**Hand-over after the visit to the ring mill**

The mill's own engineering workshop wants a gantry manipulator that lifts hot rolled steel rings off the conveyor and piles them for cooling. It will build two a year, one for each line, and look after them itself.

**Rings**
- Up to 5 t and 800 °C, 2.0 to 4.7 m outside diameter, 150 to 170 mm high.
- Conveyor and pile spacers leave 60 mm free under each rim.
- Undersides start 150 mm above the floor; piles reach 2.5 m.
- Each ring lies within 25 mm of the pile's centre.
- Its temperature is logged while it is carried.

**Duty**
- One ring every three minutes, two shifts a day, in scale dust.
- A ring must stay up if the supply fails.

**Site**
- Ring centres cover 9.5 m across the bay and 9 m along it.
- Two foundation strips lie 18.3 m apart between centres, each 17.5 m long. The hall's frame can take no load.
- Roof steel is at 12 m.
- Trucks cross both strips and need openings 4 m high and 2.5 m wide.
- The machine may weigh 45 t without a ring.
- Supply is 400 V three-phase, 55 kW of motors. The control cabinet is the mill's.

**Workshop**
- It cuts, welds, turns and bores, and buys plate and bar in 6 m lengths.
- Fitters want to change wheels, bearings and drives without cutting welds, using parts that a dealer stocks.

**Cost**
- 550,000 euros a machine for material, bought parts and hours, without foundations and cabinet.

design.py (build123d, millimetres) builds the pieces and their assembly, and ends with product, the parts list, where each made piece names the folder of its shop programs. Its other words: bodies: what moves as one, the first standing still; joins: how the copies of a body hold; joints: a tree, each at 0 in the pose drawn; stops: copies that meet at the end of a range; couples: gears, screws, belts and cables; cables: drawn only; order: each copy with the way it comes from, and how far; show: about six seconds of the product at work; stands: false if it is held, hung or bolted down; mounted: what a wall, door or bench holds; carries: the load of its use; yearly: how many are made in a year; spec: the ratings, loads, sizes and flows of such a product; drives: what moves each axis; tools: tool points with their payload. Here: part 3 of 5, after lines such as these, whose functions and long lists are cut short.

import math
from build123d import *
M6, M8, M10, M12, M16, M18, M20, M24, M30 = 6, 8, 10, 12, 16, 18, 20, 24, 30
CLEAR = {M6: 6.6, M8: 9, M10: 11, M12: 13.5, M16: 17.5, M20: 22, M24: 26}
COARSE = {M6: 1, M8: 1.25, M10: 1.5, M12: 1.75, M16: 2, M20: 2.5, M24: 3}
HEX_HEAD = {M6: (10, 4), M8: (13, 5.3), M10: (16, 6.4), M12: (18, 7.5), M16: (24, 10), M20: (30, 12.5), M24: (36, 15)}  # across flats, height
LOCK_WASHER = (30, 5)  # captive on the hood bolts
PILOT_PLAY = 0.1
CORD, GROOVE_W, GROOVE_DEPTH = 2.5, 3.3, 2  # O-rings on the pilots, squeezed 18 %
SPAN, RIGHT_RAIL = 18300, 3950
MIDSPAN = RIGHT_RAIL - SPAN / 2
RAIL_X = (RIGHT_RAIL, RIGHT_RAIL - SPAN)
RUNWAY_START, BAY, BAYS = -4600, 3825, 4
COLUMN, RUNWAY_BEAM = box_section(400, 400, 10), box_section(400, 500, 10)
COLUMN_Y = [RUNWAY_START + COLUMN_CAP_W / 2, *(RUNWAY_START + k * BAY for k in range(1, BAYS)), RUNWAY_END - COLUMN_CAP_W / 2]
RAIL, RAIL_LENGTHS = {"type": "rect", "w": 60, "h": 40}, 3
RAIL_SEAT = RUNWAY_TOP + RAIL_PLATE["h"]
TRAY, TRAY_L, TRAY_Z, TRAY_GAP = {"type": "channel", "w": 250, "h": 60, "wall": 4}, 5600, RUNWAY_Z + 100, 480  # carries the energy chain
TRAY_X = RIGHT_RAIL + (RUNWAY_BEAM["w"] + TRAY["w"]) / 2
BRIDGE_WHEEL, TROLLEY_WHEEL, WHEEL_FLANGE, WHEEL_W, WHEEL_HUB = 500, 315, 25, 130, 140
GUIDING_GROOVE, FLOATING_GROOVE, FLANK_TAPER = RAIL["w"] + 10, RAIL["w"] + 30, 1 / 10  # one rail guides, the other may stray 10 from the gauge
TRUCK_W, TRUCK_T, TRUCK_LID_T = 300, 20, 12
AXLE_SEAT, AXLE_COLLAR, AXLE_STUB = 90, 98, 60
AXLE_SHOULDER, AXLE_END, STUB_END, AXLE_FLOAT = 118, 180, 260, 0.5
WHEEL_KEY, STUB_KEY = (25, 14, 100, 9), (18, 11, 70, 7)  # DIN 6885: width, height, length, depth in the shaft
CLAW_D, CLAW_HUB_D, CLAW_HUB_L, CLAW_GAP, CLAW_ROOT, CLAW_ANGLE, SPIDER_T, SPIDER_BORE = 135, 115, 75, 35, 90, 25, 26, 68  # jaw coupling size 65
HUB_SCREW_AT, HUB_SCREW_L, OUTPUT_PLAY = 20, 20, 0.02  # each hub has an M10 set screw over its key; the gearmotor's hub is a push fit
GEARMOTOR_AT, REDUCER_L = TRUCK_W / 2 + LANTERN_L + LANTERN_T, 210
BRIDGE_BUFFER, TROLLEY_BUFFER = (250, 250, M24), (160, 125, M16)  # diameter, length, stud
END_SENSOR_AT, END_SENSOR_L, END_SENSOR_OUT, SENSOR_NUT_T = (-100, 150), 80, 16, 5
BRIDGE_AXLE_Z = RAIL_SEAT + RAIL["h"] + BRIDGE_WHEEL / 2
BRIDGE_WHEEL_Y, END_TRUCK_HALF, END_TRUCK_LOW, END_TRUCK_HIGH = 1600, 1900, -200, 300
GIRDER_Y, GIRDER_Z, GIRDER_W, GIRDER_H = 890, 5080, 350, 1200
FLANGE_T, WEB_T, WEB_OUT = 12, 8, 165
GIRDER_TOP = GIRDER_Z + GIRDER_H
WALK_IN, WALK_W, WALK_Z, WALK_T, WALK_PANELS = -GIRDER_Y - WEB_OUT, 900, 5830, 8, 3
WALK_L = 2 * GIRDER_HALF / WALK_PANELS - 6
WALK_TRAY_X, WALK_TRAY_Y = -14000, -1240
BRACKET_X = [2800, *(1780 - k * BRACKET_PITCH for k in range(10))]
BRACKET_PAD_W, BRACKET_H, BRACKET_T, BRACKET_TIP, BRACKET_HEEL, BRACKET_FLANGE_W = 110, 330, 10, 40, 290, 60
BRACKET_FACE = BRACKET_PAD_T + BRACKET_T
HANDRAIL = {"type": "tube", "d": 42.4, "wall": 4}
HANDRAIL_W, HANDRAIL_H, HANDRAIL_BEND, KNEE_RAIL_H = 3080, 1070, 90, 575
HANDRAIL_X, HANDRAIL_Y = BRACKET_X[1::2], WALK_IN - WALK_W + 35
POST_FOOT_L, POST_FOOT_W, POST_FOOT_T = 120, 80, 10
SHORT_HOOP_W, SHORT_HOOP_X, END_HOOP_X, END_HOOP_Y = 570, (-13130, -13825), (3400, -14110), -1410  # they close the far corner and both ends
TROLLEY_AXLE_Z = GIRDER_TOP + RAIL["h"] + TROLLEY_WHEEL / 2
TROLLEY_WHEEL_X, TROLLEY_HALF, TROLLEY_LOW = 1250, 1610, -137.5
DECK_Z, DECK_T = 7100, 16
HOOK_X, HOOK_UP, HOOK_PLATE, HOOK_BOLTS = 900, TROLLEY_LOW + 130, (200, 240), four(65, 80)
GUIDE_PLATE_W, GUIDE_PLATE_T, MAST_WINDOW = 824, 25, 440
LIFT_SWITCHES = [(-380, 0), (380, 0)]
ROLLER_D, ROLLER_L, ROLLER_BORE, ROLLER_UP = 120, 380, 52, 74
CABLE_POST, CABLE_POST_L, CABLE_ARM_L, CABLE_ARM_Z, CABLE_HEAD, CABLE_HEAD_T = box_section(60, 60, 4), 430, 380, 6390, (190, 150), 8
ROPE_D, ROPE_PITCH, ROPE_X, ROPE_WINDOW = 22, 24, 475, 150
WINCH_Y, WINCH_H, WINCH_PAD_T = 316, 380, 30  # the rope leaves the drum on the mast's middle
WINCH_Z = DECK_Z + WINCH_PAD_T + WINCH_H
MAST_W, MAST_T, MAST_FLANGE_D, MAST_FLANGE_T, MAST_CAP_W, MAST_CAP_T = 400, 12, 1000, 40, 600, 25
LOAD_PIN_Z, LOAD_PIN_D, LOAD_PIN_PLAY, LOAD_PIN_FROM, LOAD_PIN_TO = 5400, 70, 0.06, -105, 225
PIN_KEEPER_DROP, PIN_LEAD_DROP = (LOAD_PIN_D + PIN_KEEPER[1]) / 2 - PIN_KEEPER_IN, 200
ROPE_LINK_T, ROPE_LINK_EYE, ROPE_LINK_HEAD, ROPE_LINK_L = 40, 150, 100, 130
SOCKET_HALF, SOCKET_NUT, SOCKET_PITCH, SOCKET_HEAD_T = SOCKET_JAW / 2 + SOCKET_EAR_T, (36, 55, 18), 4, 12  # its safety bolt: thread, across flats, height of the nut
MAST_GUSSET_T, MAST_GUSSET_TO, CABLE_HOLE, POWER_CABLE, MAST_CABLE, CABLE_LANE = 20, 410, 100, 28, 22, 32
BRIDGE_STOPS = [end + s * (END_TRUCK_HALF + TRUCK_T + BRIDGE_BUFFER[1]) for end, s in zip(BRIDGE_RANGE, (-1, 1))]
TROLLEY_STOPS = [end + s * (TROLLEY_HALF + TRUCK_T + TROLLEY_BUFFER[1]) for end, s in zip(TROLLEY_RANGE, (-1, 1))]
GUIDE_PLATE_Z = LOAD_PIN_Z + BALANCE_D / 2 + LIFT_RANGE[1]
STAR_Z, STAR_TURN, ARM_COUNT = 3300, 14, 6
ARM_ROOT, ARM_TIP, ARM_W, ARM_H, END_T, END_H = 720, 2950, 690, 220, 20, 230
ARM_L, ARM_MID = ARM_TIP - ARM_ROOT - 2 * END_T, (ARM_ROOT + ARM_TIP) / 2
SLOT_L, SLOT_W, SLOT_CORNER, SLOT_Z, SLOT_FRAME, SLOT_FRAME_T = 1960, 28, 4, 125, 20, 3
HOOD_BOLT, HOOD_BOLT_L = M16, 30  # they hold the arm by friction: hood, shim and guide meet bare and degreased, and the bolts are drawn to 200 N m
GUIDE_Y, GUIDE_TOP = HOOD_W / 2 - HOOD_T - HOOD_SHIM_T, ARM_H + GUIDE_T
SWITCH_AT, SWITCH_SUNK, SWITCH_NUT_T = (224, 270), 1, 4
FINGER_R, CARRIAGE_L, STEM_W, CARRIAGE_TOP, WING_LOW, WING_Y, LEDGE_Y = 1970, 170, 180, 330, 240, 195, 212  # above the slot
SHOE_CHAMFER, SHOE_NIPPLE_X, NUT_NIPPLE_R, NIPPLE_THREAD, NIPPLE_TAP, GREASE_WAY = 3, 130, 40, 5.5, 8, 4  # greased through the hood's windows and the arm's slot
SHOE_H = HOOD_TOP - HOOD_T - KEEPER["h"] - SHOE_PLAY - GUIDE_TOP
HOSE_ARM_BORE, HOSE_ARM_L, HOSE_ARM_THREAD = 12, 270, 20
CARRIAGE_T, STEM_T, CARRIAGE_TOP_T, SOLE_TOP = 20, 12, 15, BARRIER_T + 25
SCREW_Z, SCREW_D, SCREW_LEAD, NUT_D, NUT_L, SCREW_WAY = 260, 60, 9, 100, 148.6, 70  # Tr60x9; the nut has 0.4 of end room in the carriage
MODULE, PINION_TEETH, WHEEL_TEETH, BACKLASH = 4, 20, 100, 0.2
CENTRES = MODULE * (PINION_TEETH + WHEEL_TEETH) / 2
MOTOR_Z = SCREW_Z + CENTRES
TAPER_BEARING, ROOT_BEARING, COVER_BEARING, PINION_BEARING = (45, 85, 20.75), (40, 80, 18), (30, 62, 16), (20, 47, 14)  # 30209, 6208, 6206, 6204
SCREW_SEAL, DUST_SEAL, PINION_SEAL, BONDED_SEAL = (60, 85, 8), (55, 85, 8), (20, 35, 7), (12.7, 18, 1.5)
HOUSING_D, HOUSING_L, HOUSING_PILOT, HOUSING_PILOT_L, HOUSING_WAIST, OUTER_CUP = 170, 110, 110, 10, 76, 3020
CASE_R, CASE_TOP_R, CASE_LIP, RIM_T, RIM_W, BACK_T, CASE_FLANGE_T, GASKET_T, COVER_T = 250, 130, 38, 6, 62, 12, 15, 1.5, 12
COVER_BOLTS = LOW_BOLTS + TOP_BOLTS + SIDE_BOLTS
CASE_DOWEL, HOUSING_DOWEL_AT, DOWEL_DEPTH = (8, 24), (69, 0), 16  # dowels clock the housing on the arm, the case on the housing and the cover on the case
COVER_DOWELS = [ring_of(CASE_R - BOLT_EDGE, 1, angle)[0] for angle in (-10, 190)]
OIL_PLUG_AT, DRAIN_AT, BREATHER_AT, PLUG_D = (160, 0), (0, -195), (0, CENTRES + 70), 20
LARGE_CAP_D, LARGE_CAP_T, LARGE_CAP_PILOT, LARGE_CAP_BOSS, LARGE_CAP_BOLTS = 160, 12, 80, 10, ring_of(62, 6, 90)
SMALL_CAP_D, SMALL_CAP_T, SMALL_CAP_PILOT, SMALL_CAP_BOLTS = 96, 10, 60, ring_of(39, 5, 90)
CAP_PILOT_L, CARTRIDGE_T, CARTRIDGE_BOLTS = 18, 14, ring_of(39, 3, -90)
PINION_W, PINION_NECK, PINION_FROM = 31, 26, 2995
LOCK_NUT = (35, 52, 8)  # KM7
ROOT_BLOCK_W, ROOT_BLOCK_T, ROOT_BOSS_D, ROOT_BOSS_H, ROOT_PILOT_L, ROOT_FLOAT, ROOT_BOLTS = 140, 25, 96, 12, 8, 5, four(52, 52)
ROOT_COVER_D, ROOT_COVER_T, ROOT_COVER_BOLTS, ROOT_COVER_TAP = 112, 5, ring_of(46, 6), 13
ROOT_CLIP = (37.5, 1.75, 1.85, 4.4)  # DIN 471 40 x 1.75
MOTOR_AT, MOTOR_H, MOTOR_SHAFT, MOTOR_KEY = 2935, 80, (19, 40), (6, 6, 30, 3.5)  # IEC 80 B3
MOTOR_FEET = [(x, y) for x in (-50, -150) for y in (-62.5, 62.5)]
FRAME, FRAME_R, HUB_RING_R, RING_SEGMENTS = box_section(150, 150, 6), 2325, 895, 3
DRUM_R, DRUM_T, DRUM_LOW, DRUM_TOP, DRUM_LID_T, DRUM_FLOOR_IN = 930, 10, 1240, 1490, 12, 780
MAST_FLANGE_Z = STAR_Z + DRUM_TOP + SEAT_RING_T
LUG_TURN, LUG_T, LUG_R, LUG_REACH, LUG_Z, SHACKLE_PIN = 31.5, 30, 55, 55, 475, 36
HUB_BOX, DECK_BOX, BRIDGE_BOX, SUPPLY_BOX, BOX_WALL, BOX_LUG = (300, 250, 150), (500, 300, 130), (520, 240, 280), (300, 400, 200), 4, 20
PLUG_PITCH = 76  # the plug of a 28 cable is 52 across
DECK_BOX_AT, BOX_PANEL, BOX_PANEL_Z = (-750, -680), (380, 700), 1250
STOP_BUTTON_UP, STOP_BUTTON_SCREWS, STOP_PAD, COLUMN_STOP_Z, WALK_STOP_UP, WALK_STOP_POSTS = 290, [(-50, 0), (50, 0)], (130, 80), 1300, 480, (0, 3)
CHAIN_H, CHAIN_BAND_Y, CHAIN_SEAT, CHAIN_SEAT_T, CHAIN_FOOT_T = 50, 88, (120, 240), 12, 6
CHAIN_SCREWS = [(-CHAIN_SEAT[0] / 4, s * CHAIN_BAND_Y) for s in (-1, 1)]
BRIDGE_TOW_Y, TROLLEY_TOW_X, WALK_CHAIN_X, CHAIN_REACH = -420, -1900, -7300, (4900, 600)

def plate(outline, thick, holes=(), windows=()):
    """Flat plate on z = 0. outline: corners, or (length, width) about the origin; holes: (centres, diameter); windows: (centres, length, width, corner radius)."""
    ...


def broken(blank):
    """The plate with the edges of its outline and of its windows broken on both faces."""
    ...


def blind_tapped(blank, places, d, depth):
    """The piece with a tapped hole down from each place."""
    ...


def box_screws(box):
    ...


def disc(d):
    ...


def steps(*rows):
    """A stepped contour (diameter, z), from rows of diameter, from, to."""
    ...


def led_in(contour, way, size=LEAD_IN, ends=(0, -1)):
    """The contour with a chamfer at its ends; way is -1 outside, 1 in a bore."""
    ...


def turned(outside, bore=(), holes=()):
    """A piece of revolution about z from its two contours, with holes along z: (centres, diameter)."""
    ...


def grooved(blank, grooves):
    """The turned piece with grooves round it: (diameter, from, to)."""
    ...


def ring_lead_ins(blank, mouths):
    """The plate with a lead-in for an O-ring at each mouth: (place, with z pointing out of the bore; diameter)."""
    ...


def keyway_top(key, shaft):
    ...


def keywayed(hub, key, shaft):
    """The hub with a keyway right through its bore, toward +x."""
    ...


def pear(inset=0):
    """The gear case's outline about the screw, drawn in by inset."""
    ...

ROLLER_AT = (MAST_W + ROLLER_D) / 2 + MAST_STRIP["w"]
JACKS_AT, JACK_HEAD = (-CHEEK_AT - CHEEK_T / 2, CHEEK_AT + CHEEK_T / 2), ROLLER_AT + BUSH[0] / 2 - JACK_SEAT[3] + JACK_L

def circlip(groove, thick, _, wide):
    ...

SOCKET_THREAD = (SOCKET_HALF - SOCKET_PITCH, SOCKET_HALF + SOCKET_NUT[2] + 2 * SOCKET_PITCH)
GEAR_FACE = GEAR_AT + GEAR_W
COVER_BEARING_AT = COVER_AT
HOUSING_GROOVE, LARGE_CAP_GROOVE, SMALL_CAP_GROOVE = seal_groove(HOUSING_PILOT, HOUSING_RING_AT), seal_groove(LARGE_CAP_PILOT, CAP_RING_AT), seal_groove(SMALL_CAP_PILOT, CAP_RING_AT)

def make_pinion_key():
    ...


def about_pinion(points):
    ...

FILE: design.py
def make_case_cover():
    blank = broken(plate(pear(), COVER_T, [([(0, 0)], LARGE_CAP_PILOT + PILOT_PLAY), ([(0, CENTRES)], SMALL_CAP_PILOT + PILOT_PLAY), (COVER_BOLTS, CLEAR[M10]),
                                           (LARGE_CAP_BOLTS, M8), (about_pinion(SMALL_CAP_BOLTS), M6), ([OIL_PLUG_AT], PLUG_D), (COVER_DOWELS, CASE_DOWEL[0])]))
    return ring_lead_ins(blank, [(Pos(0, 0, COVER_T), LARGE_CAP_PILOT + PILOT_PLAY), (Pos(0, CENTRES, COVER_T), SMALL_CAP_PILOT + PILOT_PLAY)])


# The caps lie with z = 0 on their plate and their pilot toward -z. The cover's bearings have end float for the welded case's depth.
LARGE_CAP = (led_in(steps((LARGE_CAP_PILOT, -CAP_PILOT_L, 0), (LARGE_CAP_D, 0, LARGE_CAP_T), (LARGE_CAP_PILOT, LARGE_CAP_T, LARGE_CAP_T + LARGE_CAP_BOSS)), -1),
             led_in(steps((COVER_BEARING[1], -CAP_PILOT_L, 6.5), (54, 6.5, 10)), 1, ends=[0]))
SMALL_CAP = (led_in(steps((SMALL_CAP_PILOT, -CAP_PILOT_L, 0), (SMALL_CAP_D, 0, SMALL_CAP_T)), -1), led_in(steps((PINION_BEARING[1], -CAP_PILOT_L, -0.5), (41, -0.5, 2)), 1, ends=[0]))
SEAL_CAP = (led_in(steps((SMALL_CAP_PILOT, -CAP_PILOT_L, 0), (SMALL_CAP_D, 0, CARTRIDGE_T)), -1),
            led_in(steps((PINION_BEARING[1], -CAP_PILOT_L, -2), (41, -2, 4), (PINION_SEAL[1], 4, 12), (26, 12, CARTRIDGE_T)), 1))


def make_large_cap():
    return grooved(turned(*LARGE_CAP, holes=[(LARGE_CAP_BOLTS, CLEAR[M8])]), LARGE_CAP_GROOVE)


def make_small_cap():
    return grooved(turned(*SMALL_CAP, holes=[(SMALL_CAP_BOLTS, CLEAR[M6])]), SMALL_CAP_GROOVE)


def make_seal_cap():
    return grooved(turned(*SEAL_CAP, holes=[(CARTRIDGE_BOLTS, CLEAR[M6])]), SMALL_CAP_GROOVE)


ROOT_BLANK = (led_in(steps((ROOT_BOSS_D, -ROOT_PILOT_L, 0), (200, 0, ROOT_BLOCK_T), (ROOT_COVER_D, ROOT_BLOCK_T, ROOT_BLOCK_T + ROOT_BOSS_H)), -1),
              led_in(steps((ROOT_BEARING[1], -ROOT_PILOT_L, ROOT_BLOCK_T - 4), (60, ROOT_BLOCK_T - 4, ROOT_BLOCK_T + ROOT_BOSS_H)), 1))


def make_root_block():
    blank = blind_tapped(turned(*ROOT_BLANK, holes=[(ROOT_BOLTS, CLEAR[M12])]), [Pos(x, y, ROOT_BLOCK_T + ROOT_BOSS_H) for x, y in ROOT_COVER_BOLTS], M6, ROOT_COVER_TAP)
    with BuildPart() as block:
        add(blank)
        Box(ROOT_BLOCK_W, ROOT_BLOCK_W, ROOT_BLOCK_W, mode=Mode.INTERSECT)
    return block.part


def make_root_cover():
    return plate(disc(ROOT_COVER_D), ROOT_COVER_T, [(ROOT_COVER_BOLTS, CLEAR[M6])])


def make_root_circlip():
    return circlip(*ROOT_CLIP)


def bearing_ring(sizes, outer):
    """One ring of a rolling bearing on z = 0; the rolling elements are drawn with the outer ring."""
    bore, outside, width = sizes
    land, track = bore + 0.32 * (outside - bore), bore + 0.22 * (outside - bore)
    race = lambda play: steps((land + play, 0, width / 4 + play), (track + play, width / 4 + play, 3 * width / 4 - play), (land + play, 3 * width / 4 - play, width))
    return turned(steps((outside, 0, width)), race(0.05)) if outer else turned(race(0), steps((bore, 0, width)))


def make_taper_cup():
    return turned(steps((TAPER_BEARING[1], 0, 16)), [(69, 0), (77.6, 16)])


def make_taper_cone():
    bore, _, width = TAPER_BEARING
    return turned([(69.9, 1.75), (77.5, 16), (77.5, 18), (62, 18), (62, width)], steps((bore, 1.75, width)))


def lip_seal(sizes):
    bore, outside, width = sizes
    return turned(steps((outside, 0, width)), [(bore + 4, 0), (bore, width / 2), (bore + 4, width)])


def o_ring(pilot):
    with BuildPart() as ring:
        Torus(pilot / 2 - GROOVE_DEPTH + CORD / 2, CORD / 2)
    return ring.part


def make_bonded_seal():
    bore, outside, thick = BONDED_SEAL
    return turned(steps((outside, 0, thick)), steps((bore, 0, thick)))


def make_finger_motor():
    """IEC 80 B3 along z, its shoulder on z = 0, its feet at y = -80 and its terminal box toward +x; brake and encoder behind."""
    with BuildPart() as motor:
        with Locations((0, 0, -1)):
            Cylinder(32, 10, align=(Align.CENTER, Align.CENTER, Align.MAX))
        with Locations((0, 0, -8)):
            Cylinder(74, 22, align=(Align.CENTER, Align.CENTER, Align.MAX))  # end shield
            Cylinder(66, 170, align=(Align.CENTER, Align.CENTER, Align.MAX))
        with BuildSketch(Plane.XY.offset(-30)):
            with PolarLocations(70, 17, -15, 210, endpoint=True):
                Rectangle(16, 3)
        extrude(amount=-145)
        with Locations((0, 0, -175)):
            Cylinder(78, 70, align=(Align.CENTER, Align.CENTER, Align.MAX))  # fan cowl
        chamfer(motor.edges().group_by(Axis.Z)[0], 8)
        with Locations((0, 0, -245)):
            Cylinder(55, 90, align=(Align.CENTER, Align.CENTER, Align.MAX))  # brake
            Cylinder(29, 140, align=(Align.CENTER, Align.CENTER, Align.MAX))  # encoder
        with Locations((90, 22, -95)):
            Box(66, 90, 100)  # terminal box
        with Locations((0, -MOTOR_H, -100)):
            Box(153, 10, 130, align=(Align.CENTER, Align.MIN, Align.CENTER))
            Box(70, 30, 130, align=(Align.CENTER, Align.MIN, Align.CENTER))
        with Locations(*[Location((y, -MOTOR_H, x), (90, 0, 0)) for x, y in MOTOR_FEET]):
            Cylinder(5, 20, mode=Mode.SUBTRACT)
        Cylinder(MOTOR_SHAFT[0] / 2 + 0.05, 400.4, mode=Mode.SUBTRACT)
        with Locations((0, 0, -100)):
            Cylinder(35.5, 80.2, mode=Mode.SUBTRACT)
    return motor.part


def make_finger_rotor():
    blank, key = turned(steps((MOTOR_SHAFT[0], -200, -140), (70, -140, -60), (MOTOR_SHAFT[0], -60, MOTOR_SHAFT[1]))), make_pinion_key()
    with BuildPart() as rotor:
        add(blank)
        add(key)
    return rotor.part


COUPLING_FROM, COUPLING_L = MOTOR_AT + 10, PINION_FROM + MOTOR_SHAFT[1] - MOTOR_AT - 10


def make_jaw_coupling():
    outside = steps((42, 0, 24), (66, 24, 38), (62, 38, 52), (66, 52, 66), (42, 66, COUPLING_L))
    return keywayed(turned(outside, steps((MOTOR_SHAFT[0], 0, COUPLING_L))), MOTOR_KEY, MOTOR_SHAFT[0])


def make_oil_plug():
    blank = turned(steps((PLUG_D, -COVER_T, 0), (27, 0, 5)))
    with BuildPart() as plug:
        add(blank)
        with BuildSketch(Plane.XY.offset(5)):
            RegularPolygon(5, 6, major_radius=False)
        extrude(amount=-7.5, mode=Mode.SUBTRACT)
    return plug.part


def make_breather():
    blank = turned(steps((M16, -BACK_T, 0), (22, 0, 42)))
    with BuildPart() as breather:
        add(blank)
        with Locations(Location((0, 0, 30), (-90, 0, 0))):
            Cylinder(9, 50, align=(Align.CENTER, Align.CENTER, Align.MIN))
            with Locations((0, 0, 55)):
                Cylinder(16, 22)
    return breather.part

# ================================================================ electrics and screws
def junction_box(k, inlets=()):
    """A box with a rail of terminals and modules, and a plug for each cable that ends on it."""
    length, width, height = BOX_SIZES[k]
    ends = [((BOXES[k].inverse() * Pos(*p)).position, Vector(way(BOXES[k].inverse(), Vector(heading) * s)), cable["d"]) for cable in CABLES for (_, p, heading), s in ((cable["through"][0], 1), (cable["through"][-1], -1))]
    with BuildPart() as case:
        Box(length + 2 * BOX_LUG + 30, width + BOX_LUG, BOX_WALL, align=(Align.CENTER, Align.CENTER, Align.MIN))
        Box(length, width, height, align=(Align.CENTER, Align.CENTER, Align.MIN))
        with Locations((0, 0, height)):
            Box(length + 6, width + 6, 12, align=(Align.CENTER, Align.CENTER, Align.MAX))  # lid
        with Locations((0, 0, height / 2)):
            Box(length - 2 * BOX_WALL, width - 2 * BOX_WALL, height - 2 * BOX_WALL, mode=Mode.SUBTRACT)
        with Locations((0, 65, BOX_WALL)):
            Box(length - 100, 45, 45, align=(Align.CENTER, Align.CENTER, Align.MIN))  # terminals
        with Locations((0, -60, BOX_WALL)):
            Box(length - 100, 50, 80, align=(Align.CENTER, Align.CENTER, Align.MIN))  # bus node, input modules, breakers
        with Locations(*box_screws(BOX_SIZES[k])):
            Cylinder(CLEAR[M8] / 2, 2 * BOX_WALL, mode=Mode.SUBTRACT)
        for p, heading, d in [*ends, *inlets]:
            if abs(p.X) < length / 2 + 1 and abs(p.Y) < width / 2 + 1 and -1 < p.Z < height + 1:
                with Locations(Plane(origin=p, z_dir=heading)):
                    if p.Z > BOX_WALL:
                        Cylinder(max(7.5, round(0.93 * d)), 2 * d + 8, align=(Align.CENTER, Align.CENTER, Align.MIN))
                    Cylinder(d / 2 + 0.5, 2 * d + 8, align=(Align.CENTER, Align.CENTER, Align.MIN), mode=Mode.SUBTRACT)
                    Cylinder(d / 2 + 0.5, 3 * BOX_WALL, mode=Mode.SUBTRACT)
    return case.part


def make_hub_box():
    return junction_box(0)


def make_deck_box():
    return junction_box(1)


def make_right_bridge_box():
    return junction_box(2)


def make_left_bridge_box():
    return junction_box(3)


def make_supply_box():
    return junction_box(4, [(Vector(PLUG_PITCH * (k - 1.5), -SUPPLY_BOX[1] / 2, 60), -Y, POWER_CABLE) for k in range(4)])  # the cabinet plugs in from below


def make_box_panel():
    return broken(plate(BOX_PANEL, BRACKET_T, [(box_screws(SUPPLY_BOX) + [(x, STOP_BUTTON_UP) for x, _ in STOP_BUTTON_SCREWS], M8)]))


def make_chain_seat():
    return plate(CHAIN_SEAT, CHAIN_SEAT_T, [(CHAIN_SCREWS, M8)])


def make_chain_bracket():
    """The chain leaves toward +x."""
    with BuildPart() as bracket:
        Box(CHAIN_SEAT[0], 2 * CHAIN_BAND_Y + CHAIN_H, CHAIN_FOOT_T, align=(Align.CENTER, Align.CENTER, Align.MIN))
        with Locations((0, -CHAIN_BAND_Y, 0), (0, CHAIN_BAND_Y, 0)):
            Box(CHAIN_SEAT[0] / 2, CHAIN_H - 10, CHAIN_H, align=(Align.MIN, Align.CENTER, Align.MIN))
        with Locations(*CHAIN_SCREWS):
            Cylinder(CLEAR[M8] / 2, 2 * CHAIN_FOOT_T, mode=Mode.SUBTRACT)
    return bracket.part


def make_stop_pad():
    return plate(STOP_PAD, BRACKET_T, [(STOP_BUTTON_SCREWS, M8)])


def make_stop_station():
    with BuildPart() as station:
        Box(120, 68, 4, align=(Align.CENTER, Align.CENTER, Align.MIN))
        Box(68, 68, 53, align=(Align.CENTER, Align.CENTER, Align.MIN))
        with Locations(*STOP_BUTTON_SCREWS):
            Cylinder(CLEAR[M8] / 2, 8, mode=Mode.SUBTRACT)
    return station.part


def make_stop_button():
    return turned([(29, 53), (29, 72), (40, 72), (40, 86), (30, 92)])


def hex_bolt(d, length):
    flats, height = HEX_HEAD[d]
    with BuildPart() as bolt:
        with BuildSketch():
            RegularPolygon(flats / 2, 6, major_radius=False)
        extrude(amount=height)
        Cylinder(d / 2, length, align=(Align.CENTER, Align.CENTER, Align.MAX))
    return bolt.part


def make_hood_bolt():
    screw, washer = Pos(0, 0, LOCK_WASHER[1]) * hex_bolt(HOOD_BOLT, HOOD_BOLT_L), turned(steps((LOCK_WASHER[0], 0, LOCK_WASHER[1])))
    with BuildPart() as bolt:
        add([screw, washer])
    return bolt.part


def hex_nut(d, flats, height):
    with BuildPart() as nut:
        with BuildSketch():
            RegularPolygon(flats / 2, 6, major_radius=False)
            Circle(d / 2, mode=Mode.SUBTRACT)
        extrude(amount=height)
    return nut.part


def socket_screw(d, length, head=None):
    head_d, head_h = head or (1.5 * d, d)
    with BuildPart() as screw:
        Cylinder(d / 2, length, align=(Align.CENTER, Align.CENTER, Align.MAX))
        if head_h:
            Cylinder(head_d / 2, head_h, align=(Align.CENTER, Align.CENTER, Align.MIN))
        with BuildSketch(Plane.XY.offset(head_h)):
            RegularPolygon(0.42 * d if head_h >= d else 0.3 * d, 6, major_radius=False)
        extrude(amount=-0.4 * d, mode=Mode.SUBTRACT)
    return screw.part


def button_screw(d, length):
    return socket_screw(d, length, (1.75 * d, 0.55 * d))


def set_screw(d, length):
    return socket_screw(d, length, (d, 0))


# ================================================================ where the pieces go
X, Y, Z = Vector(1, 0, 0), Vector(0, 1, 0), Vector(0, 0, 1)
SIDES = (-1, 1)


def at(x, y, z, along=Z, across=None):
    """A place whose z points along and whose x points across; if across is left out, its y points up."""
    across = across or (X if abs(along.Z) == 1 else Z.cross(along))
    return Plane(origin=(x, y, z), x_dir=across, z_dir=along).location


def slanted(x, z, slope):
    """A place whose z rises from +x by slope."""
    return Pos(x, 0, z) * Rot(0, 90 - slope, 0)


def centred(thick):
    return Pos(0, 0, -thick / 2)


def on(place, points, z=0):
    return [place * Pos(x, y, z) for x, y in points]


FLIP = Rot(0, 180, 0)
TRUCKS = [Pos(x, 0, BRIDGE_AXLE_Z) * Rot(0, 0, turn) for x, turn in zip(RAIL_X, (90, -90))]  # x along the truck, y toward midspan
BOGIES = [Pos(0, s * GIRDER_Y, TROLLEY_AXLE_Z) * Rot(0, 0, turn) for s, turn in zip(SIDES, (0, 180))]  # the trolley's side frames, y toward the mast
BRIDGE_AXLES = [t * at(s * BRIDGE_WHEEL_Y, 0, 0, Y) for t in TRUCKS for s in SIDES]
TROLLEY_AXLES = [at(x * TROLLEY_WHEEL_X, y * GIRDER_Y, TROLLEY_AXLE_Z, Y) for x in SIDES for y in SIDES]  # the two at the winch motor's end are driven; the near rail guides
AXLES = BRIDGE_AXLES + TROLLEY_AXLES
DRIVEN = AXLES[:6]
AXLE_ENDS = [a * turn for a in AXLES for turn in (Location(), FLIP)]
GEARMOTORS = [a * Pos(0, 0, GEARMOTOR_AT) for a in DRIVEN]
COUPLING_HUBS = [a * p for a in DRIVEN for p in (Pos(0, 0, AXLE_END), Pos(0, 0, AXLE_END + 2 * CLAW_HUB_L + CLAW_GAP) * Rot(180, 0, 0))]
STUB_KEY_TOP = AXLE_STUB / 2 - STUB_KEY[3] + STUB_KEY[1]
HOOKS = [b * at(s * HOOK_X, TRUCK_W / 2, HOOK_UP, Y) for b in BOGIES for s in SIDES]
HOOK_RIBS = [h * at(0, 0, TRUCK_T, -X, Z) for h in HOOKS]
TRUCK_ENDS = [f * at(s * half, 0, 0, X * s) for frames, half in ((TRUCKS, END_TRUCK_HALF), (BOGIES, TROLLEY_HALF)) for f in frames for s in SIDES]
END_SENSORS = [e * Pos(*END_SENSOR_AT, TRUCK_T) for e in TRUCK_ENDS]  # each side frame has a distance sensor at one end and a final limit at the other
GIRDERS = [Pos(MIDSPAN, s * GIRDER_Y, GIRDER_Z) for s in SIDES]
GIRDER_HALVES = [g * Rot(0, 0, turn) for g in GIRDERS for turn in (0, 180)]
WEBS = [g * at(0, y, 0, Y * s) * centred(WEB_T) for g in GIRDERS for y in (WEB_T / 2 - WEB_OUT, WEB_OUT - WEB_T / 2) for s in SIDES]
STOPS = [at(x, y, RAIL_SEAT, Y * s) for x in RAIL_X for y, s in zip(BRIDGE_STOPS, SIDES)] + [at(x, g * GIRDER_Y, GIRDER_TOP, X * s) for g in SIDES for x, s in zip(TROLLEY_STOPS, SIDES)]
BRACKETS = [at(x, WALK_IN, WALK_Z, -Y) for x in BRACKET_X]
BRACKET_ARMS = [Pos(x, WALK_IN - BRACKET_FACE, WALK_Z) * Rot(0, 0, -90) for x in BRACKET_X]
WALK_TRAYS = [at(WALK_TRAY_X + k * TRAY_L, WALK_TRAY_Y, WALK_Z + WALK_T, X) for k in range(2)]
POST_Z = WALK_Z + WALK_T + POST_FOOT_T
HANDRAILS = [Pos(x, HANDRAIL_Y, POST_Z) for x in HANDRAIL_X]
SHORT_HOOPS = [Pos(x, HANDRAIL_Y, POST_Z) for x in SHORT_HOOP_X] + [Pos(x, END_HOOP_Y, POST_Z) * Rot(0, 0, 90) for x in END_HOOP_X]
POST_FEET = [h * Pos(k * HANDRAIL_W / 2, 0, -POST_FOOT_T) for h in HANDRAILS for k in (-1, 0, 1)] + [h * Pos(s * SHORT_HOOP_W / 2, 0, -POST_FOOT_T) for h in SHORT_HOOPS for s in SIDES]
GUIDES = [Pos(0, 0, z) * Rot(0, 0, 90 * k) for z in (GUIDE_PLATE_Z + GUIDE_PLATE_T, DECK_Z) for k in range(4)]
ROLLERS = [g * at(ROLLER_AT, 0, ROLLER_UP, Y, X) for g in GUIDES]
JACKS = [g * at(0, y, ROLLER_UP, X) for g in GUIDES for y in JACKS_AT]
CABLE_ARM_X, CABLE_ARM_HALF = CABLE_POST["w"] / 2 - TROLLEY_HALF, CABLE_POST["w"] / 2
BRIDGE_TOW_Z = BRIDGE_AXLE_Z + END_TRUCK_HIGH + TRUCK_LID_T + CABLE_ARM_HALF
CABLE_ARMS = [at(CABLE_ARM_X, -GIRDER_Y - TRUCK_W / 2, CABLE_ARM_Z, -Y), at(-TROLLEY_HALF, WALK_TRAY_Y, CABLE_ARM_Z, -X), at(RIGHT_RAIL + CABLE_POST["w"], BRIDGE_TOW_Y, BRIDGE_TOW_Z, X)]
CABLE_POST_TOP = Pos(CABLE_ARM_X, CABLE_ARM_HALF - GIRDER_Y - TRUCK_W / 2 - CABLE_ARM_L, CABLE_ARM_Z + CABLE_ARM_HALF + CABLE_POST_L)
CHAIN_SEATS = [at(TRAY_X, COLUMN_Y[2] - (TRAY_GAP + CHAIN_SEAT[0]) / 2 - 10, TRAY_Z + TRAY["wall"], Z, -Y), at(TRAY_X, BRIDGE_TOW_Y, BRIDGE_TOW_Z + CABLE_ARM_HALF, Z, -Y),
               at(WALK_CHAIN_X, WALK_TRAY_Y, WALK_Z + WALK_T + TRAY["wall"], Z, -X), at(TROLLEY_TOW_X, WALK_TRAY_Y, CABLE_ARM_Z + CABLE_ARM_HALF, Z, -X)]
CHAIN_ENDS = [seat * Pos(0, 0, CHAIN_SEAT_T) for seat in CHAIN_SEATS]
WINCH = at(0, WINCH_Y, WINCH_Z, X)
MAST_FOOT = Pos(0, 0, MAST_FLANGE_Z + MAST_FLANGE_T)
BALANCE, LOAD_PIN = at(0, 0, LOAD_PIN_Z, X), at(0, 0, LOAD_PIN_Z, Y)
BALANCE_ENDS = [BALANCE * FLIP, BALANCE]
SOCKETS = [b * Pos(0, ROPE_LINK_L, ROPE_X) for b in BALANCE_ENDS]
PIN_KEEPER_AT = LOAD_PIN * Pos(0, -PIN_KEEPER_DROP, MAST_W / 2)
STAR = Pos(0, 0, STAR_Z) * Rot(0, 0, STAR_TURN - 90)
ARMS = [STAR * Rot(0, 0, 360 * k / ARM_COUNT) for k in range(ARM_COUNT)]
BETWEEN = [a * Rot(0, 0, 180 / ARM_COUNT) for a in ARMS]
SCREWS = [a * at(0, 0, SCREW_Z, X) for a in ARMS]  # z is the radius from the star's middle
MOTORS = [a * at(0, 0, MOTOR_Z, X) for a in ARMS]
PINIONS = [m * Rot(0, 0, 180 / PINION_TEETH) for m in MOTORS]
CARRIAGES = [a * Pos(FINGER_R, 0, 0) for a in ARMS]
SHOES = [c * at(0, s * WING_Y, GUIDE_TOP + SHOE_H / 2, Y * s) for c in CARRIAGES for s in SIDES]
LIMIT_SWITCHES = [a * at(r, *SWITCH_AT, X * s) for a in ARMS for r, s in ((ARM_ROOT + END_T - SWITCH_SUNK, -1), (ARM_TIP - END_T + SWITCH_SUNK, 1))]
SLOT_FRAMES = [a * at(ARM_MID, -ARM_W / 2, SLOT_Z, -Y) for a in ARMS]
LUG = STAR * Rot(0, 0, LUG_TURN) * at(FRAME_R + FRAME["w"] / 2, 0, LUG_Z, -Y)
SHACKLE = LUG * Pos(LUG_REACH, -1, 0)
PANEL = at(RIGHT_RAIL + COLUMN["w"] / 2, COLUMN_Y[2], BOX_PANEL_Z, X)
CORNER_COLUMNS = [(x, y) for x in RAIL_X for y in (COLUMN_Y[0], COLUMN_Y[-1])]
STOP_PADS = [at(x, y + COLUMN["w"] / 2, COLUMN_STOP_Z, Y) for x, y in CORNER_COLUMNS] + [HANDRAILS[k] * at(0, HANDRAIL["d"] / 2, WALK_STOP_UP, Y) for k in WALK_STOP_POSTS]
STOP_STATIONS = [p * Pos(0, 0, BRACKET_T) for p in (PANEL * Pos(0, STOP_BUTTON_UP, 0), *STOP_PADS)]
BOXES = [STAR * Pos(0, 0, DRUM_TOP - DRUM_LID_T) * FLIP, Pos(*DECK_BOX_AT, DECK_Z), *[t * Pos(0, 0, END_TRUCK_HIGH + TRUCK_LID_T) for t in TRUCKS], PANEL * Pos(0, 0, BRACKET_T)]
BOX_SIZES = [HUB_BOX, DECK_BOX, BRIDGE_BOX, BRIDGE_BOX, SUPPLY_BOX]


def lift(places, z):
    return [p * Pos(0, 0, z) for p in places]


def each(places, piece):
    return [place * piece for place in places]


# ================================================================ the product
RED, SILVER, BLACK, BLUE, GREY = "#b3261a paint", "#b9bdbd paint", "#23282a paint", "#2a548c paint", "#8f9a9c paint"
S235, S355, C45, CRMO, FINGER_STEEL = "mild steel S235", "structural steel S355", "steel C45", "alloy steel 42CrMo4", "stainless steel 316"


def made(material, finish, *names):
    return {name: {"folder": name.lower().replace(" ", "_"), "material": material, "finish": finish} for name in names}


def bought(what, material, finish, grams=None, **more):
    return {"bought": what, "material": material, "finish": finish, **({"grams": grams} if grams else {}), **more}


def thread(male, d, pitch, z0, z1):
    return {"male": male, "d": d, "pitch": pitch, "from": [0, 0, z0], "to": [0, 0, z1]}


def bearing(name, what, grams):
    return {f"{name} inner": bought(what, "bearing steel 100Cr6", "ground steel", round(0.35 * grams)), f"{name} outer": bought(what, "bearing steel 100Cr6", "ground steel", round(0.65 * grams))}


BRIDGE_GEARMOTOR = "helical gearbox 40:1 with 4 kW 400 V brake motor and encoder, 36 rpm, 1000 N m"
TROLLEY_GEARMOTOR = "helical gearbox 40:1 with 2.2 kW 400 V brake motor and encoder, 36 rpm, 560 N m"
WINCH_UNIT = "twin drum rope winch 150 kN: bevel planetary gearbox 315:1, 30 kW 400 V brake motor with encoder, disc brake, geared limit switch with absolute encoder"
FINGER_MOTOR = "IEC foot motor 80 B3, 0.75 kW, 1400 rpm, 400 V, class H, with 8 N m spring brake and multiturn encoder"
SCREW_UNIT = "lead screw Tr60x9 with bronze nut, ends machined to order"
TRAVEL_COUPLING = "jaw coupling size 65, 1175 N m with its 64 Shore D spider, steel hubs bored 60 with keyway"
SOCKET_UNIT = "open spelter socket for 22 mm wire rope, with safety bolt and nut"
SHACKLE_UNIT = "dee shackle 9.5 t with screw pin"
STOP_UNIT = "mushroom stop button in a box with mounting lugs, two NC contacts"
TAPER_UNIT = "single row tapered roller bearing 30209 A, heat stabilised"

# Screws are 8.8 and get threadlocker; those that break through into the gear oil get thread sealant. Keys are cold drawn. The rolling bearings outside the gear cases are greased for life.
PIECES = {
    **made(S355, RED, "Base plate", "Column", "Column cap", "Runway beam", "Rail plate", "Stop plate", "Stop gusset", "End truck inner side", "End truck outer side", "End truck lid", "End truck floor", "End truck end",
           "Lantern rib", "Lantern flange", "Top flange", "Bottom flange", "Knee flange", "Middle web", "Long web", "End web", "Diaphragm", "Girder end plate", "Tie pad", "Girder tie",
           "Axle seat", "Short diaphragm", "Trolley side", "Trolley inner side", "Trolley floor", "Trolley end", "Deck", "Cross beam", "Tower post", "Tower side", "Tower end", "Guide plate", "Roller cheek", "Winch pad",
           "Hook plate", "Hook rib", "Hook toe"),
    **made(S235, RED, "Cable tray", "Runway tab", "Cable trunk", "Bracket pad", "Bracket foot", "Bracket web", "Bracket flange", "Walkway panel", "Walkway end bar",
           "Cable arm", "Cable post", "Cable post head", "Loop post", "Box panel", "Chain seat", "Stop pad"),
    **made(S235, BLACK, "Post foot", "Handrail hoop", "Handrail post", "Knee rail", "Short hoop", "Short knee rail"),
    **made(S355, "dark steel", "Runway rail", "Trolley rail"),  # left dry, for the wheels' grip
    **made(S355, "oiled steel", "Shoe guide", "Shoe keeper", "Mast strip"),
    **made("steel DC01", "steel", "Hood shim"),  # left dry, for the bolts' grip
    **made("steel DC01", "oiled steel", "Motor shim"),
    **made(S355, BLACK, "Rope link", "Pin keeper", "Mast gusset", "Carriage back", "Carriage front", "Carriage sole", "Carriage side", "Carriage wing", "Carriage top", "Nut retainer"),
    **made(S355, SILVER, "Mast flange", "Mast face", "Mast back", "Mast side", "Mast head", "Mast cap", "Pivot cheek", "Seat ring", "Drum shell", "Drum lid", "Drum floor", "Drum core", "Drum rib", "Hub post", "Frame segment", "Hub ring segment",
           "Spoke", "Spoke plate", "Spoke tab", "Top chord", "Chord cap", "Outer strut", "Inner strut", "Apex gusset", "Chord gusset", "Frame pad", "Frame gusset", "Lifting lug", "Root link", "Tip plate", "Root plate"),
    **made(S235, SILVER, "Arm hood", "Motor stool", "Slotted beam", "Plain beam", "Beam lid", "Slot frame", "Case back", "Case rim", "Case flange", "Case lug", "Case rib", "Case cover", "Root cover", "Encoder guard", "Hose arm"),
    **made(C45, SILVER, "Root block", "Screw housing", "Seal cap", "Large cap", "Small cap"),
    **made(C45, RED, "Axle box"),
    **made(CRMO, BLACK, "Balance beam"),
    **made(C45, BLACK, "Balance spacer"),
    **made(C45, BLUE, "Balance cap"),
    **made(C45, "oiled steel", "Axle spacer", "Guide roller", "Gear spacer", "Gear wheel"),
    **made(CRMO, "oiled steel", "Drive axle", "Idle axle", "Roller pin", "Pinion shaft"),
    **made(FINGER_STEEL, "blackened steel", "Finger head", "Finger shank", "Finger foot"),
    **made("phosphor bronze", "bronze", "Slide shoe"),
    **made("rubber FKM", "black rubber", "Gasket"),
    "Heat barrier": bought("mica laminate pad 170 x 170 x 6, cut to order", "mica", "#8a8272 paint", 360),
    **{name: bought(f"cellular polyurethane crane buffer {d} x {length}, {joules} J, with M{stud} stud", "rubber", "black rubber", grams, threads=[thread(True, stud, COARSE[stud], 0, -TRUCK_T)])
       for name, (d, length, stud), joules, grams in (("Bridge buffer", BRIDGE_BUFFER, 8600, 8100), ("Buffer", TROLLEY_BUFFER, 1800, 1800))},
    "Coupling hub": bought(TRAVEL_COUPLING, C45, "blackened steel",
                           threads=[{**thread(False, M10, COARSE[M10], 0, 0), "from": [CLAW_HUB_D / 2, 0, HUB_SCREW_AT], "to": [keyway_top(STUB_KEY, AXLE_STUB), 0, HUB_SCREW_AT]}]),
    "Coupling spider": bought(TRAVEL_COUPLING, "TPU", "green plastic"),
    **{name: bought(f"forged crane wheel {tread}, {groove} between tapered flanges, hardened tread, bore 90 with keyway", C45, "dark steel") for name, tread, groove in (
        ("Bridge wheel", BRIDGE_WHEEL, GUIDING_GROOVE), ("Wide bridge wheel", BRIDGE_WHEEL, FLOATING_GROOVE), ("Trolley wheel", TROLLEY_WHEEL, GUIDING_GROOVE), ("Wide trolley wheel", TROLLEY_WHEEL, FLOATING_GROOVE))},
    "Wheel key": bought("parallel key DIN 6885 A 25 x 14 x 100", C45, "steel"),
    "Stub key": bought("parallel key DIN 6885 A 18 x 11 x 70", C45, "steel"),
    "Gear key": bought("parallel key DIN 6885 A 12 x 8 x 22", C45, "steel"),
    "Pinion key": bought("parallel key DIN 6885 A 6 x 6 x 30", C45, "steel"),
    **bearing("Axle bearing", "sealed spherical roller bearing BS2-2216-2RS, 80 x 140 x 40", 2400),
    **bearing("Root bearing", "ball bearing 6208 2Z C4, 40 x 80 x 18", 370),
    **bearing("Cover bearing", "ball bearing 6206, 30 x 62 x 16", 200),
    "Pinion bearing inner": {"bought": "BEARING 6204"},
    "Pinion bearing outer": {"bought": "BEARING 6204"},
    "Taper cone": bought(TAPER_UNIT, "bearing steel 100Cr6", "ground steel", 322),
    "Taper cup": bought(TAPER_UNIT, "bearing steel 100Cr6", "ground steel", 158),
    "Bridge reducer": bought(BRIDGE_GEARMOTOR, "cast iron", BLUE, 62000),
    "Bridge output": bought(BRIDGE_GEARMOTOR, C45, "steel", 7000),
    "Bridge motor": bought(BRIDGE_GEARMOTOR, "aluminium", GREY, 45000),
    "Trolley reducer": bought(TROLLEY_GEARMOTOR, "cast iron", BLUE, 62000),
    "Trolley output": bought(TROLLEY_GEARMOTOR, C45, "steel", 7000),
    "Trolley motor": bought(TROLLEY_GEARMOTOR, "aluminium", GREY, 31000),
    "Winch reducer": bought(WINCH_UNIT, "cast iron", BLUE, 620000),
    "Winch motor": bought(WINCH_UNIT, "cast iron", BLUE, 290000),
    "Winch drums": bought(WINCH_UNIT, S355, "dark steel", 680000),
    "Winch bearing": bought(WINCH_UNIT, "cast iron", BLUE, 110000),
    "Winch brake": bought(WINCH_UNIT, "cast iron", BLACK, 45000),
    "Winch limit": bought(WINCH_UNIT, "aluminium", GREY, 3500),
    "Roller bush": bought("wrapped composite bush 50 x 55 x 40", "mild steel strip with sintered bronze and PTFE lining", "tin-plated steel", 124),
    "Cable bush": bought("split rubber grommet for a 100 hole, bore 80", "rubber CR", "black rubber"),
    "Cable grip": bought("split rubber grommet for a 100 hole, gripping two 22 cables", "rubber CR", "black rubber"),
    "Root circlip": bought("shaft circlip DIN 471 40 x 1.75, groove 37.5 x 1.85", "spring steel", "blackened spring steel", 6),
    "Load pin": bought("load measuring pin 70 mm, 250 kN, with keeper slot, grease way and 4 to 20 mA amplifier", CRMO, "ground steel"),
    "Rope socket": bought(SOCKET_UNIT, "cast steel", "blackened steel"),
    "Socket pin": bought(SOCKET_UNIT, C45, "blackened steel", threads=[thread(True, SOCKET_NUT[0], SOCKET_PITCH, *SOCKET_THREAD)]),
    "Socket nut": bought(SOCKET_UNIT, C45, "blackened steel", threads=[thread(False, SOCKET_NUT[0], SOCKET_PITCH, 0, SOCKET_NUT[2])]),
    "Grease nipple": bought("grease nipple DIN 71412 A M6", S235, "zinc steel", threads=[thread(True, M6, COARSE[M6], 0, -NIPPLE_THREAD)]),
    "Chain bracket": bought("end bracket for a steel energy chain, 130 x 36 inside, with strain relief", S235, "zinc steel", 2400),
    "Shackle bow": bought(SHACKLE_UNIT, C45, "#a8323a paint"),
    "Shackle pin": bought(SHACKLE_UNIT, C45, "#a8323a paint"),
    "Lead screw": bought(SCREW_UNIT, CRMO, "blackened steel", threads=[thread(True, LOCK_NUT[0], 1.5, GEAR_FACE - 1, COVER_BEARING_AT)]),
    "Lead nut": bought(SCREW_UNIT, "phosphor bronze", "bronze", threads=[{**thread(False, M6, COARSE[M6], 0, 0), "from": [0, -NUT_NIPPLE_R, NUT_L], "to": [0, -NUT_NIPPLE_R, NUT_L - NIPPLE_TAP]}]),
    "Lock nut": bought("bearing lock nut KM7, M35 x 1.5, self-locking", C45, "steel", 70, threads=[thread(False, LOCK_NUT[0], 1.5, 0, LOCK_NUT[2])]),
    "Screw seal": bought("rotary shaft seal 60 x 85 x 8, type A, FKM", "rubber FKM", "black rubber", 35),
    "Dust seal": bought("rotary shaft seal 55 x 85 x 8, type A, FKM", "rubber FKM", "black rubber", 40),
    **{name: {"bought": f"ORING {pilot - 2 * GROOVE_DEPTH}x{CORD}", "material": "rubber FKM"} for name, pilot in (
        ("Housing O-ring", HOUSING_PILOT), ("Large cap O-ring", LARGE_CAP_PILOT), ("Small cap O-ring", SMALL_CAP_PILOT))},
    "Bonded washer": bought("bonded sealing washer 12.7 x 18 x 1.5, steel ring with FKM lip", S235, "zinc steel"),
    "Pinion seal": bought("rotary shaft seal 20 x 35 x 7, type A, FKM", "rubber FKM", "black rubber", 10),
    "Oil plug": bought("oil plug M20 x 1.5 with captive FKM seal", S235, "zinc steel", 42, threads=[thread(True, PLUG_D, 1.5, 0, -COVER_T)]),
    "Breather": bought("gearbox breather with elbow, M16 x 1.5", "brass", GREY, 180, threads=[thread(True, M16, 1.5, 0, -BACK_T)]),
    "Jaw coupling": bought("jaw coupling size 28, both hubs bored 19 with keyway", "cast iron", "blackened steel", 1100),
    "Finger motor": bought(FINGER_MOTOR, "aluminium", SILVER, 11500),
    "Finger rotor": bought(FINGER_MOTOR, C45, "steel", 2750),
    "Limit switch": bought("inductive proximity switch M18 x 1, 24 V, 10 mm range on all metals", "stainless steel 304", "steel", 60, threads=[thread(True, M18, 1, 0, 36)]),
    "Ring probe": bought("screw-in thermocouple type K, M18 x 1, sheathed, to 1100 C", "stainless steel 304", "steel", 60, threads=[thread(True, M18, 1, 0, 36)]),
    "Travel switch": bought("optical distance switch M18 x 1, 24 V", "stainless steel 304", "steel", 60, threads=[thread(True, M18, 1, 0, 36)]),
    "Switch nut": bought("thin lock nut M18 x 1", "stainless steel 304", "steel", threads=[thread(False, M18, 1, 0, SWITCH_NUT_T)]),
    "Distance sensor": bought("laser distance sensor M30 x 1.5, 24 V, 20 m on reflective foil, to 2 mm", "stainless steel 304", "steel", 200, threads=[thread(True, M30, 1.5, 0, END_SENSOR_L - 10)]),
    "Final limit": bought("safety-rated ultrasonic switch M30 x 1.5, 24 V, two channels, 1.5 m range", "stainless steel 304", "steel", 200, threads=[thread(True, M30, 1.5, 0, END_SENSOR_L - 10)]),
    "Sensor nut": bought("thin lock nut M30 x 1.5", "stainless steel 304", "steel", threads=[thread(False, M30, 1.5, 0, SENSOR_NUT_T)]),
    "Hood bolt": bought(f"hexagon screw M{HOOD_BOLT} x {HOOD_BOLT_L}, 8.8, with captive lock washer", "bolt steel 23MnB4", SILVER, threads=[thread(True, HOOD_BOLT, COARSE[HOOD_BOLT], 0, LOCK_WASHER[1] - HOOD_BOLT_L)]),
    "Stop station": bought(STOP_UNIT, "PC", "yellow plastic", 160),
    "Stop button": bought(STOP_UNIT, "PC", "red plastic", 30),
    **{name: bought(f"steel junction box {' x '.join(map(str, size))}, IP65, with terminals, earth stud, {fitted} and keyed plugs", S235, GREY, grams) for name, size, fitted, grams in (
        ("Hub box", HUB_BOX, "bus node, switch, thermistor, 6 thermocouple and 4 to 20 mA inputs", 8000), ("Deck box", DECK_BOX, "bus node, switch and thermistor inputs, 2 motor breakers of 5 A", 13000),
        *[(f"{side} bridge box", BRIDGE_BOX, "bus node, switch and thermistor inputs, 2 motor breakers of 9 A", 16000) for side in ("Right", "Left")], ("Supply box", SUPPLY_BOX, "gate switch socket", 11000))},
    **{name: {"bought": size, "finish": SILVER} for name, size in {
        "Slot screw": "ISO7380 M6x10", "Root bolt": "ISO4017 M12x40", "Seal cap bolt": "ISO4017 M6x25", "Cover bolt": "ISO4017 M10x25",
        "Large cap bolt": "ISO4017 M8x20", "Small cap bolt": "ISO4017 M6x20", "Motor bolt": "ISO4017 M8x25", "Guard screw": "ISO7380 M6x10", "Root cover bolt": "ISO4017 M6x16"}.items()},
    "Bracket bolt": {"bought": "ISO4017 M10x20", "finish": RED},
    **{name: {"bought": size} for name, size in {
        "Axle box bolt": "ISO4017 M16x40", "Gearmotor bolt": "ISO4017 M16x40", "Girder bolt": "ISO4017 M20x40", "Winch bolt": "ISO4017 M24x65", "Mast bolt": "ISO4017 M24x70", "Shoe screw": "ISO4762 M16x55",
        "Jack bolt": "ISO4017 M16x60", "Jack nut": "ISO4032 M16", "Hook bolt": "ISO4017 M20x40", "Mast cap bolt": "ISO4017 M20x50", "Keeper bolt": "ISO4017 M12x25", "Balance bolt": "ISO4017 M24x180",
        "Mast dowel": "ISO2338 20x70", "Case dowel": "ISO2338 8x24", "Chain bolt": "ISO4017 M8x16",
        "Retainer bolt": "ISO4017 M12x30", "Nut set screw": "ISO4026 M12x25", "Hub set screw": "ISO4026 M10x20", "Finger screw": "ISO4762 M16x55", "Housing screw": "ISO4762 M12x140", "Box bolt": "ISO4017 M8x12"}.items()},
    **made(S235, BLACK, "Toe board", "End toe board"),
}
PIECES["Hose arm"]["threads"] = [thread(True, M20, COARSE[M20], 0, HOSE_ARM_THREAD)]
PIECES["Carriage side"]["threads"] = [{**thread(False, M20, COARSE[M20], 0, STEM_T), "from": [0, SLOT_Z, 0], "to": [0, SLOT_Z, STEM_T]}]


def tapped(d, pitch, depth, x, y):
    """A thread right through a plate."""
    return {**thread(False, d, pitch, 0, depth), "from": [x, y, 0], "to": [x, y, depth]}


for end_plate, stud in (("End truck end", BRIDGE_BUFFER[2]), ("Trolley end", TROLLEY_BUFFER[2])):
    PIECES[end_plate]["threads"] = [tapped(stud, COARSE[stud], TRUCK_T, 0, 0), tapped(M30, 1.5, TRUCK_T, *END_SENSOR_AT)]
PIECES["Guide plate"]["threads"] = [tapped(M18, 1, GUIDE_PLATE_T, *spot) for spot in LIFT_SWITCHES]


def nth(names, k=0, count=1):
    """The k-th set of count copies of each piece named."""
    return [f"{name}-{k * count + i + 1}" for name in names.split(", ") for i in range(count)]


def one(name, k=0):
    return f"{name}-{k + 1}"


def point(place, x=0, y=0, z=0):
    return [round(v, 3) for v in (place * Pos(x, y, z)).position]


def way(place, direction):
    return [round(v, 6) for v in (place * Pos(direction)).position - place.position]


def all_to(kind, these, those):
    return [[a, b, kind] for a in these for b in those]


def paired(kind, these, those):
    return [[a, b, kind] for a, b in zip(these, those)]


def put(copies, direction=None, travel=0, place=Location(), then=None):
    """One step of assembly; then is a second move of the way out."""
    step = {"put": [copies] if isinstance(copies, str) else copies}
    if then:
        return {**step, "path": [way(place, direction * travel), way(place, then)]}
    return {**step, "from": way(place, direction), "travel": travel} if direction else step


def in_turn(copies, *how):
    return [put(copy, *how) for copy in copies]


def group(name, steps, *how, **more):
    return [{"group": name, "steps": steps}, put("@" + name, *how, **more)]


# Keys in their N9 seats and lip seals in their bores are tight as sold; they are drawn at their nominal sizes and joined by "press"
BODIES, JOINS, JOINTS, COUPLES, STOPS_AT = {"runway": [], "bridge": [], "trolley": [], "mast": [], "winch": nth("Winch drums")}, [], [], [], []
HERE = Location()


def joint(name, kind, parent, place, axis, travel=None, **more):
    JOINTS.append({"name": name, "type": kind, "on": parent, "moves": name, "at": point(place), "axis": way(place, axis), **({"range": list(travel)} if travel else {}), **more})


def copies_in(steps):
    return [copy for step in steps for copy in (copies_in(step["steps"]) if "group" in step else step["put"]) if copy[0] != "@"]


def stop(k, seat):
    plate, gussets = one("Stop plate", k), nth("Stop gusset", k, 2)
    return all_to("weld", [plate, *gussets], [seat]) + all_to("weld", [plate], gussets)


def butted(copies):
    return paired("weld", copies, copies[1:])


def chain_end(k, under):
    """The seat, which is welded on with the steelwork, and the bracket that is screwed to it."""
    JOINS.append([one("Chain seat", k), under, "weld"])
    return put(one("Chain seat", k), Z, 200), [put(one("Chain bracket", k), Z, 200), put(nth("Chain bolt", k, 2), Z, 200)]


def stop_station(k):
    return [put(nth("Stop station, Stop button", k), Z, 300, STOP_STATIONS[k]), put(nth("Box bolt", 2 * len(BOXES) + k, 2), Z, 300, STOP_STATIONS[k])]

def runway():
    """All welds of the steelwork are MAG fillets, or full butt welds where lengths meet. Beams and rails are bevelled for theirs on site, and are drawn square"""
    for s in range(2):
        caps, beams, plates, rails = nth("Column cap", s, BAYS + 1), nth("Runway beam", s, BAYS), nth("Rail plate", s, BAYS), nth("Runway rail", s, RAIL_LENGTHS)
        JOINS.extend(paired("weld", beams, caps) + paired("weld", beams, caps[1:]) + paired("weld", plates, beams) + paired("weld", rails, plates) + paired("weld", rails, plates[1:]))
        JOINS.extend(butted(beams) + butted(plates) + butted(rails) + stop(2 * s, plates[0]) + stop(2 * s + 1, plates[-1]))
    JOINS.extend(paired("weld", nth("Column", 0, 10) * 2, nth("Base plate, Column cap", 0, 10)))
    JOINS.extend(paired("weld", nth("Cable tray, Runway tab", 0, 2) + ["Box panel-1"], ["Runway beam-2", "Runway beam-3", "Runway beam-2", "Runway beam-4", "Column-3"]))
    JOINS.extend(paired("weld", nth("Stop pad", 0, 4), ["Column-1", "Column-5", "Column-6", "Column-10"]))
    beams, plates, rails = nth("Runway beam", 0, 2 * BAYS), nth("Rail plate", 0, 2 * BAYS), nth("Runway rail", 0, 2 * RAIL_LENGTHS)
    seat, bracket = chain_end(0, "Cable tray-1")
    return [put(nth("Base plate", 0, 10)), put(nth("Column", 0, 10), Z, 200), put(nth("Column cap", 0, 10), Z, 200), put(beams[::2], Z, 700), put(beams[1::2], Z, 700),
            put(plates[::2], Z, 200), put(plates[1::2], Z, 200), *[put(rails[k::RAIL_LENGTHS], Z, 200) for k in range(RAIL_LENGTHS)], put(nth("Stop plate", 0, 4), Z, 600), put(nth("Stop gusset", 0, 8), Z, 600),
            *in_turn(nth("Cable tray", 0, 2), X, 500), seat, put(nth("Runway tab", 0, 2), -X, 300), put("Box panel-1", X, 500), put(nth("Stop pad", 0, 4), Y, 300), *bracket,
            put("Supply box-1", X, 500), put(nth("Box bolt", 4, 4), X, 500), *[step for k in range(5) for step in stop_station(k)]]


def axle_seats(k, drive_side, other_side):
    """The two seats of a wheel set and, on the first six, its lantern."""
    seats, ribs = nth("Axle seat", k, 2), nth("Lantern rib", k, 4)
    JOINS.extend(paired("weld", seats, [drive_side, other_side]))
    steps = [put(seat, Z, 100, place) for seat, place in zip(seats, AXLE_ENDS[2 * k:])]
    if k < len(DRIVEN):
        JOINS.extend(all_to("weld", ribs, [drive_side, one("Lantern flange", k)]))
        steps += [put(ribs, Z, 220, AXLES[k]), put(one("Lantern flange", k), Z, 200, AXLES[k])]
    return steps


def wheel_set(k):
    """Wheel, axle, bearings and, on the first six, the drive."""
    place, driven, carrier = AXLES[k], k < len(DRIVEN), "bridge" if k < 4 else "trolley"
    name, wheel = f"{carrier} wheel {k % 4 + 1}", one(("Bridge wheel", "Wide bridge wheel")[k // 2], k % 2) if k < 4 else one(("Trolley wheel", "Wide trolley wheel")[k % 2], k // 2 - 2)
    axle = one("Drive axle", k) if driven else one("Idle axle", k - len(DRIVEN))
    keys = nth("Wheel key, Stub key" if driven else "Wheel key", k)
    BODIES[name] = [wheel, axle, one("Axle spacer", k), *keys, *nth("Axle bearing inner", k, 2)]
    JOINS.extend(all_to("press", [axle], [wheel, *keys, *nth("Axle bearing inner", k, 2)]))
    joint(name, "hinge", carrier, place, Z)
    rail = one("Runway rail", 3 * (k // 2) + k % 2 * (k < 2) + (k == 2)) if k < 4 else one("Trolley rail", 3 * (k % 2) + 2)
    COUPLES.append({"follows": name, "drive": carrier, "between": [wheel, rail], "friction": True})
    down, rings = Y * -1200, [nth("Axle bearing inner, Axle bearing outer", 2 * k + i) for i in range(2)]
    bench = [put(axle), put(keys, X, 80, place), put(wheel, -Z, 400, place), put(one("Axle spacer", k), -Z, 300, place), put(rings[0], Z, 300, place), put(rings[1], -Z, 300, place)]
    steps = group(name, bench, -Y, 700, place)
    for end in (2 * k, 2 * k + 1):
        steps += [put(one("Axle box", end), Z, 300, AXLE_ENDS[end], down), put(nth("Axle box bolt", end, 4), Z, 300, AXLE_ENDS[end])]
    if driven:
        unit, hubs = nth(f"{carrier.title()} reducer, {carrier.title()} motor, {carrier.title()} output", k % 4), nth("Coupling hub", k, 2)
        screws = nth("Hub set screw", k, 2)
        BODIES[name] += [*hubs, *screws, one("Coupling spider", k), unit[2]]
        JOINS.append([hubs[0], axle, "press"])  # the other hub is pushed on by hand and held by key and set screw, so that no press loads the gearmotor's bearings
        steps += [put(hubs[0], Z, 300, place, down), put(screws[0], X, 300, place), put(one("Coupling spider", k), Z, 300, place, down),
                  *group(f"gearmotor {k + 1}", [put(unit), put(hubs[1], -Z, 200, place), put(screws[1], X, 300, place)], Z, 150, place, then=down), put(nth("Gearmotor bolt", k, 4), Z, 80, place)]
    return steps


def buffer(e):
    copies = [one("Bridge buffer" if e < 4 else "Buffer", e % 4), one(("Distance sensor", "Final limit")[e % 2], e // 2)]
    return [put(copies, Z, 300, TRUCK_ENDS[e]), put(one("Sensor nut", e), Z, 300, TRUCK_ENDS[e])]


def end_truck(t):
    inner, outer, lid, floor = nth("End truck inner side, End truck outer side, End truck lid, End truck floor", t)
    ends, place = nth("End truck end", t, 2), TRUCKS[t]
    JOINS.extend(all_to("weld", [inner, outer], [lid, floor, *ends]))
    steps = [put(inner), put(floor, -Y, 400, place), put(outer, -Y, 400, place), put(lid, Z, 200), put(ends[0], -X, 200, place), put(ends[1], X, 200, place),
             *axle_seats(2 * t, inner, outer), *axle_seats(2 * t + 1, inner, outer)]
    if t == 0:
        seat, bracket = chain_end(1, "Cable arm-3")
        JOINS.append(["Cable arm-3", lid, "weld"])
        steps += [put("Cable arm-3", Z, 200), seat, *bracket]
    steps += [*wheel_set(2 * t), *wheel_set(2 * t + 1), *buffer(2 * t), *buffer(2 * t + 1), put(("Right bridge box-1", "Left bridge box-1")[t], Z, 200), put(nth("Box bolt", 2 + t, 4), Z, 400)]
    return group(f"end truck {t + 1}", steps, Z, 1000)


def panel_at(place):
    return one("Walkway panel", 1 - round((place.position.X - MIDSPAN) / WALK_L))
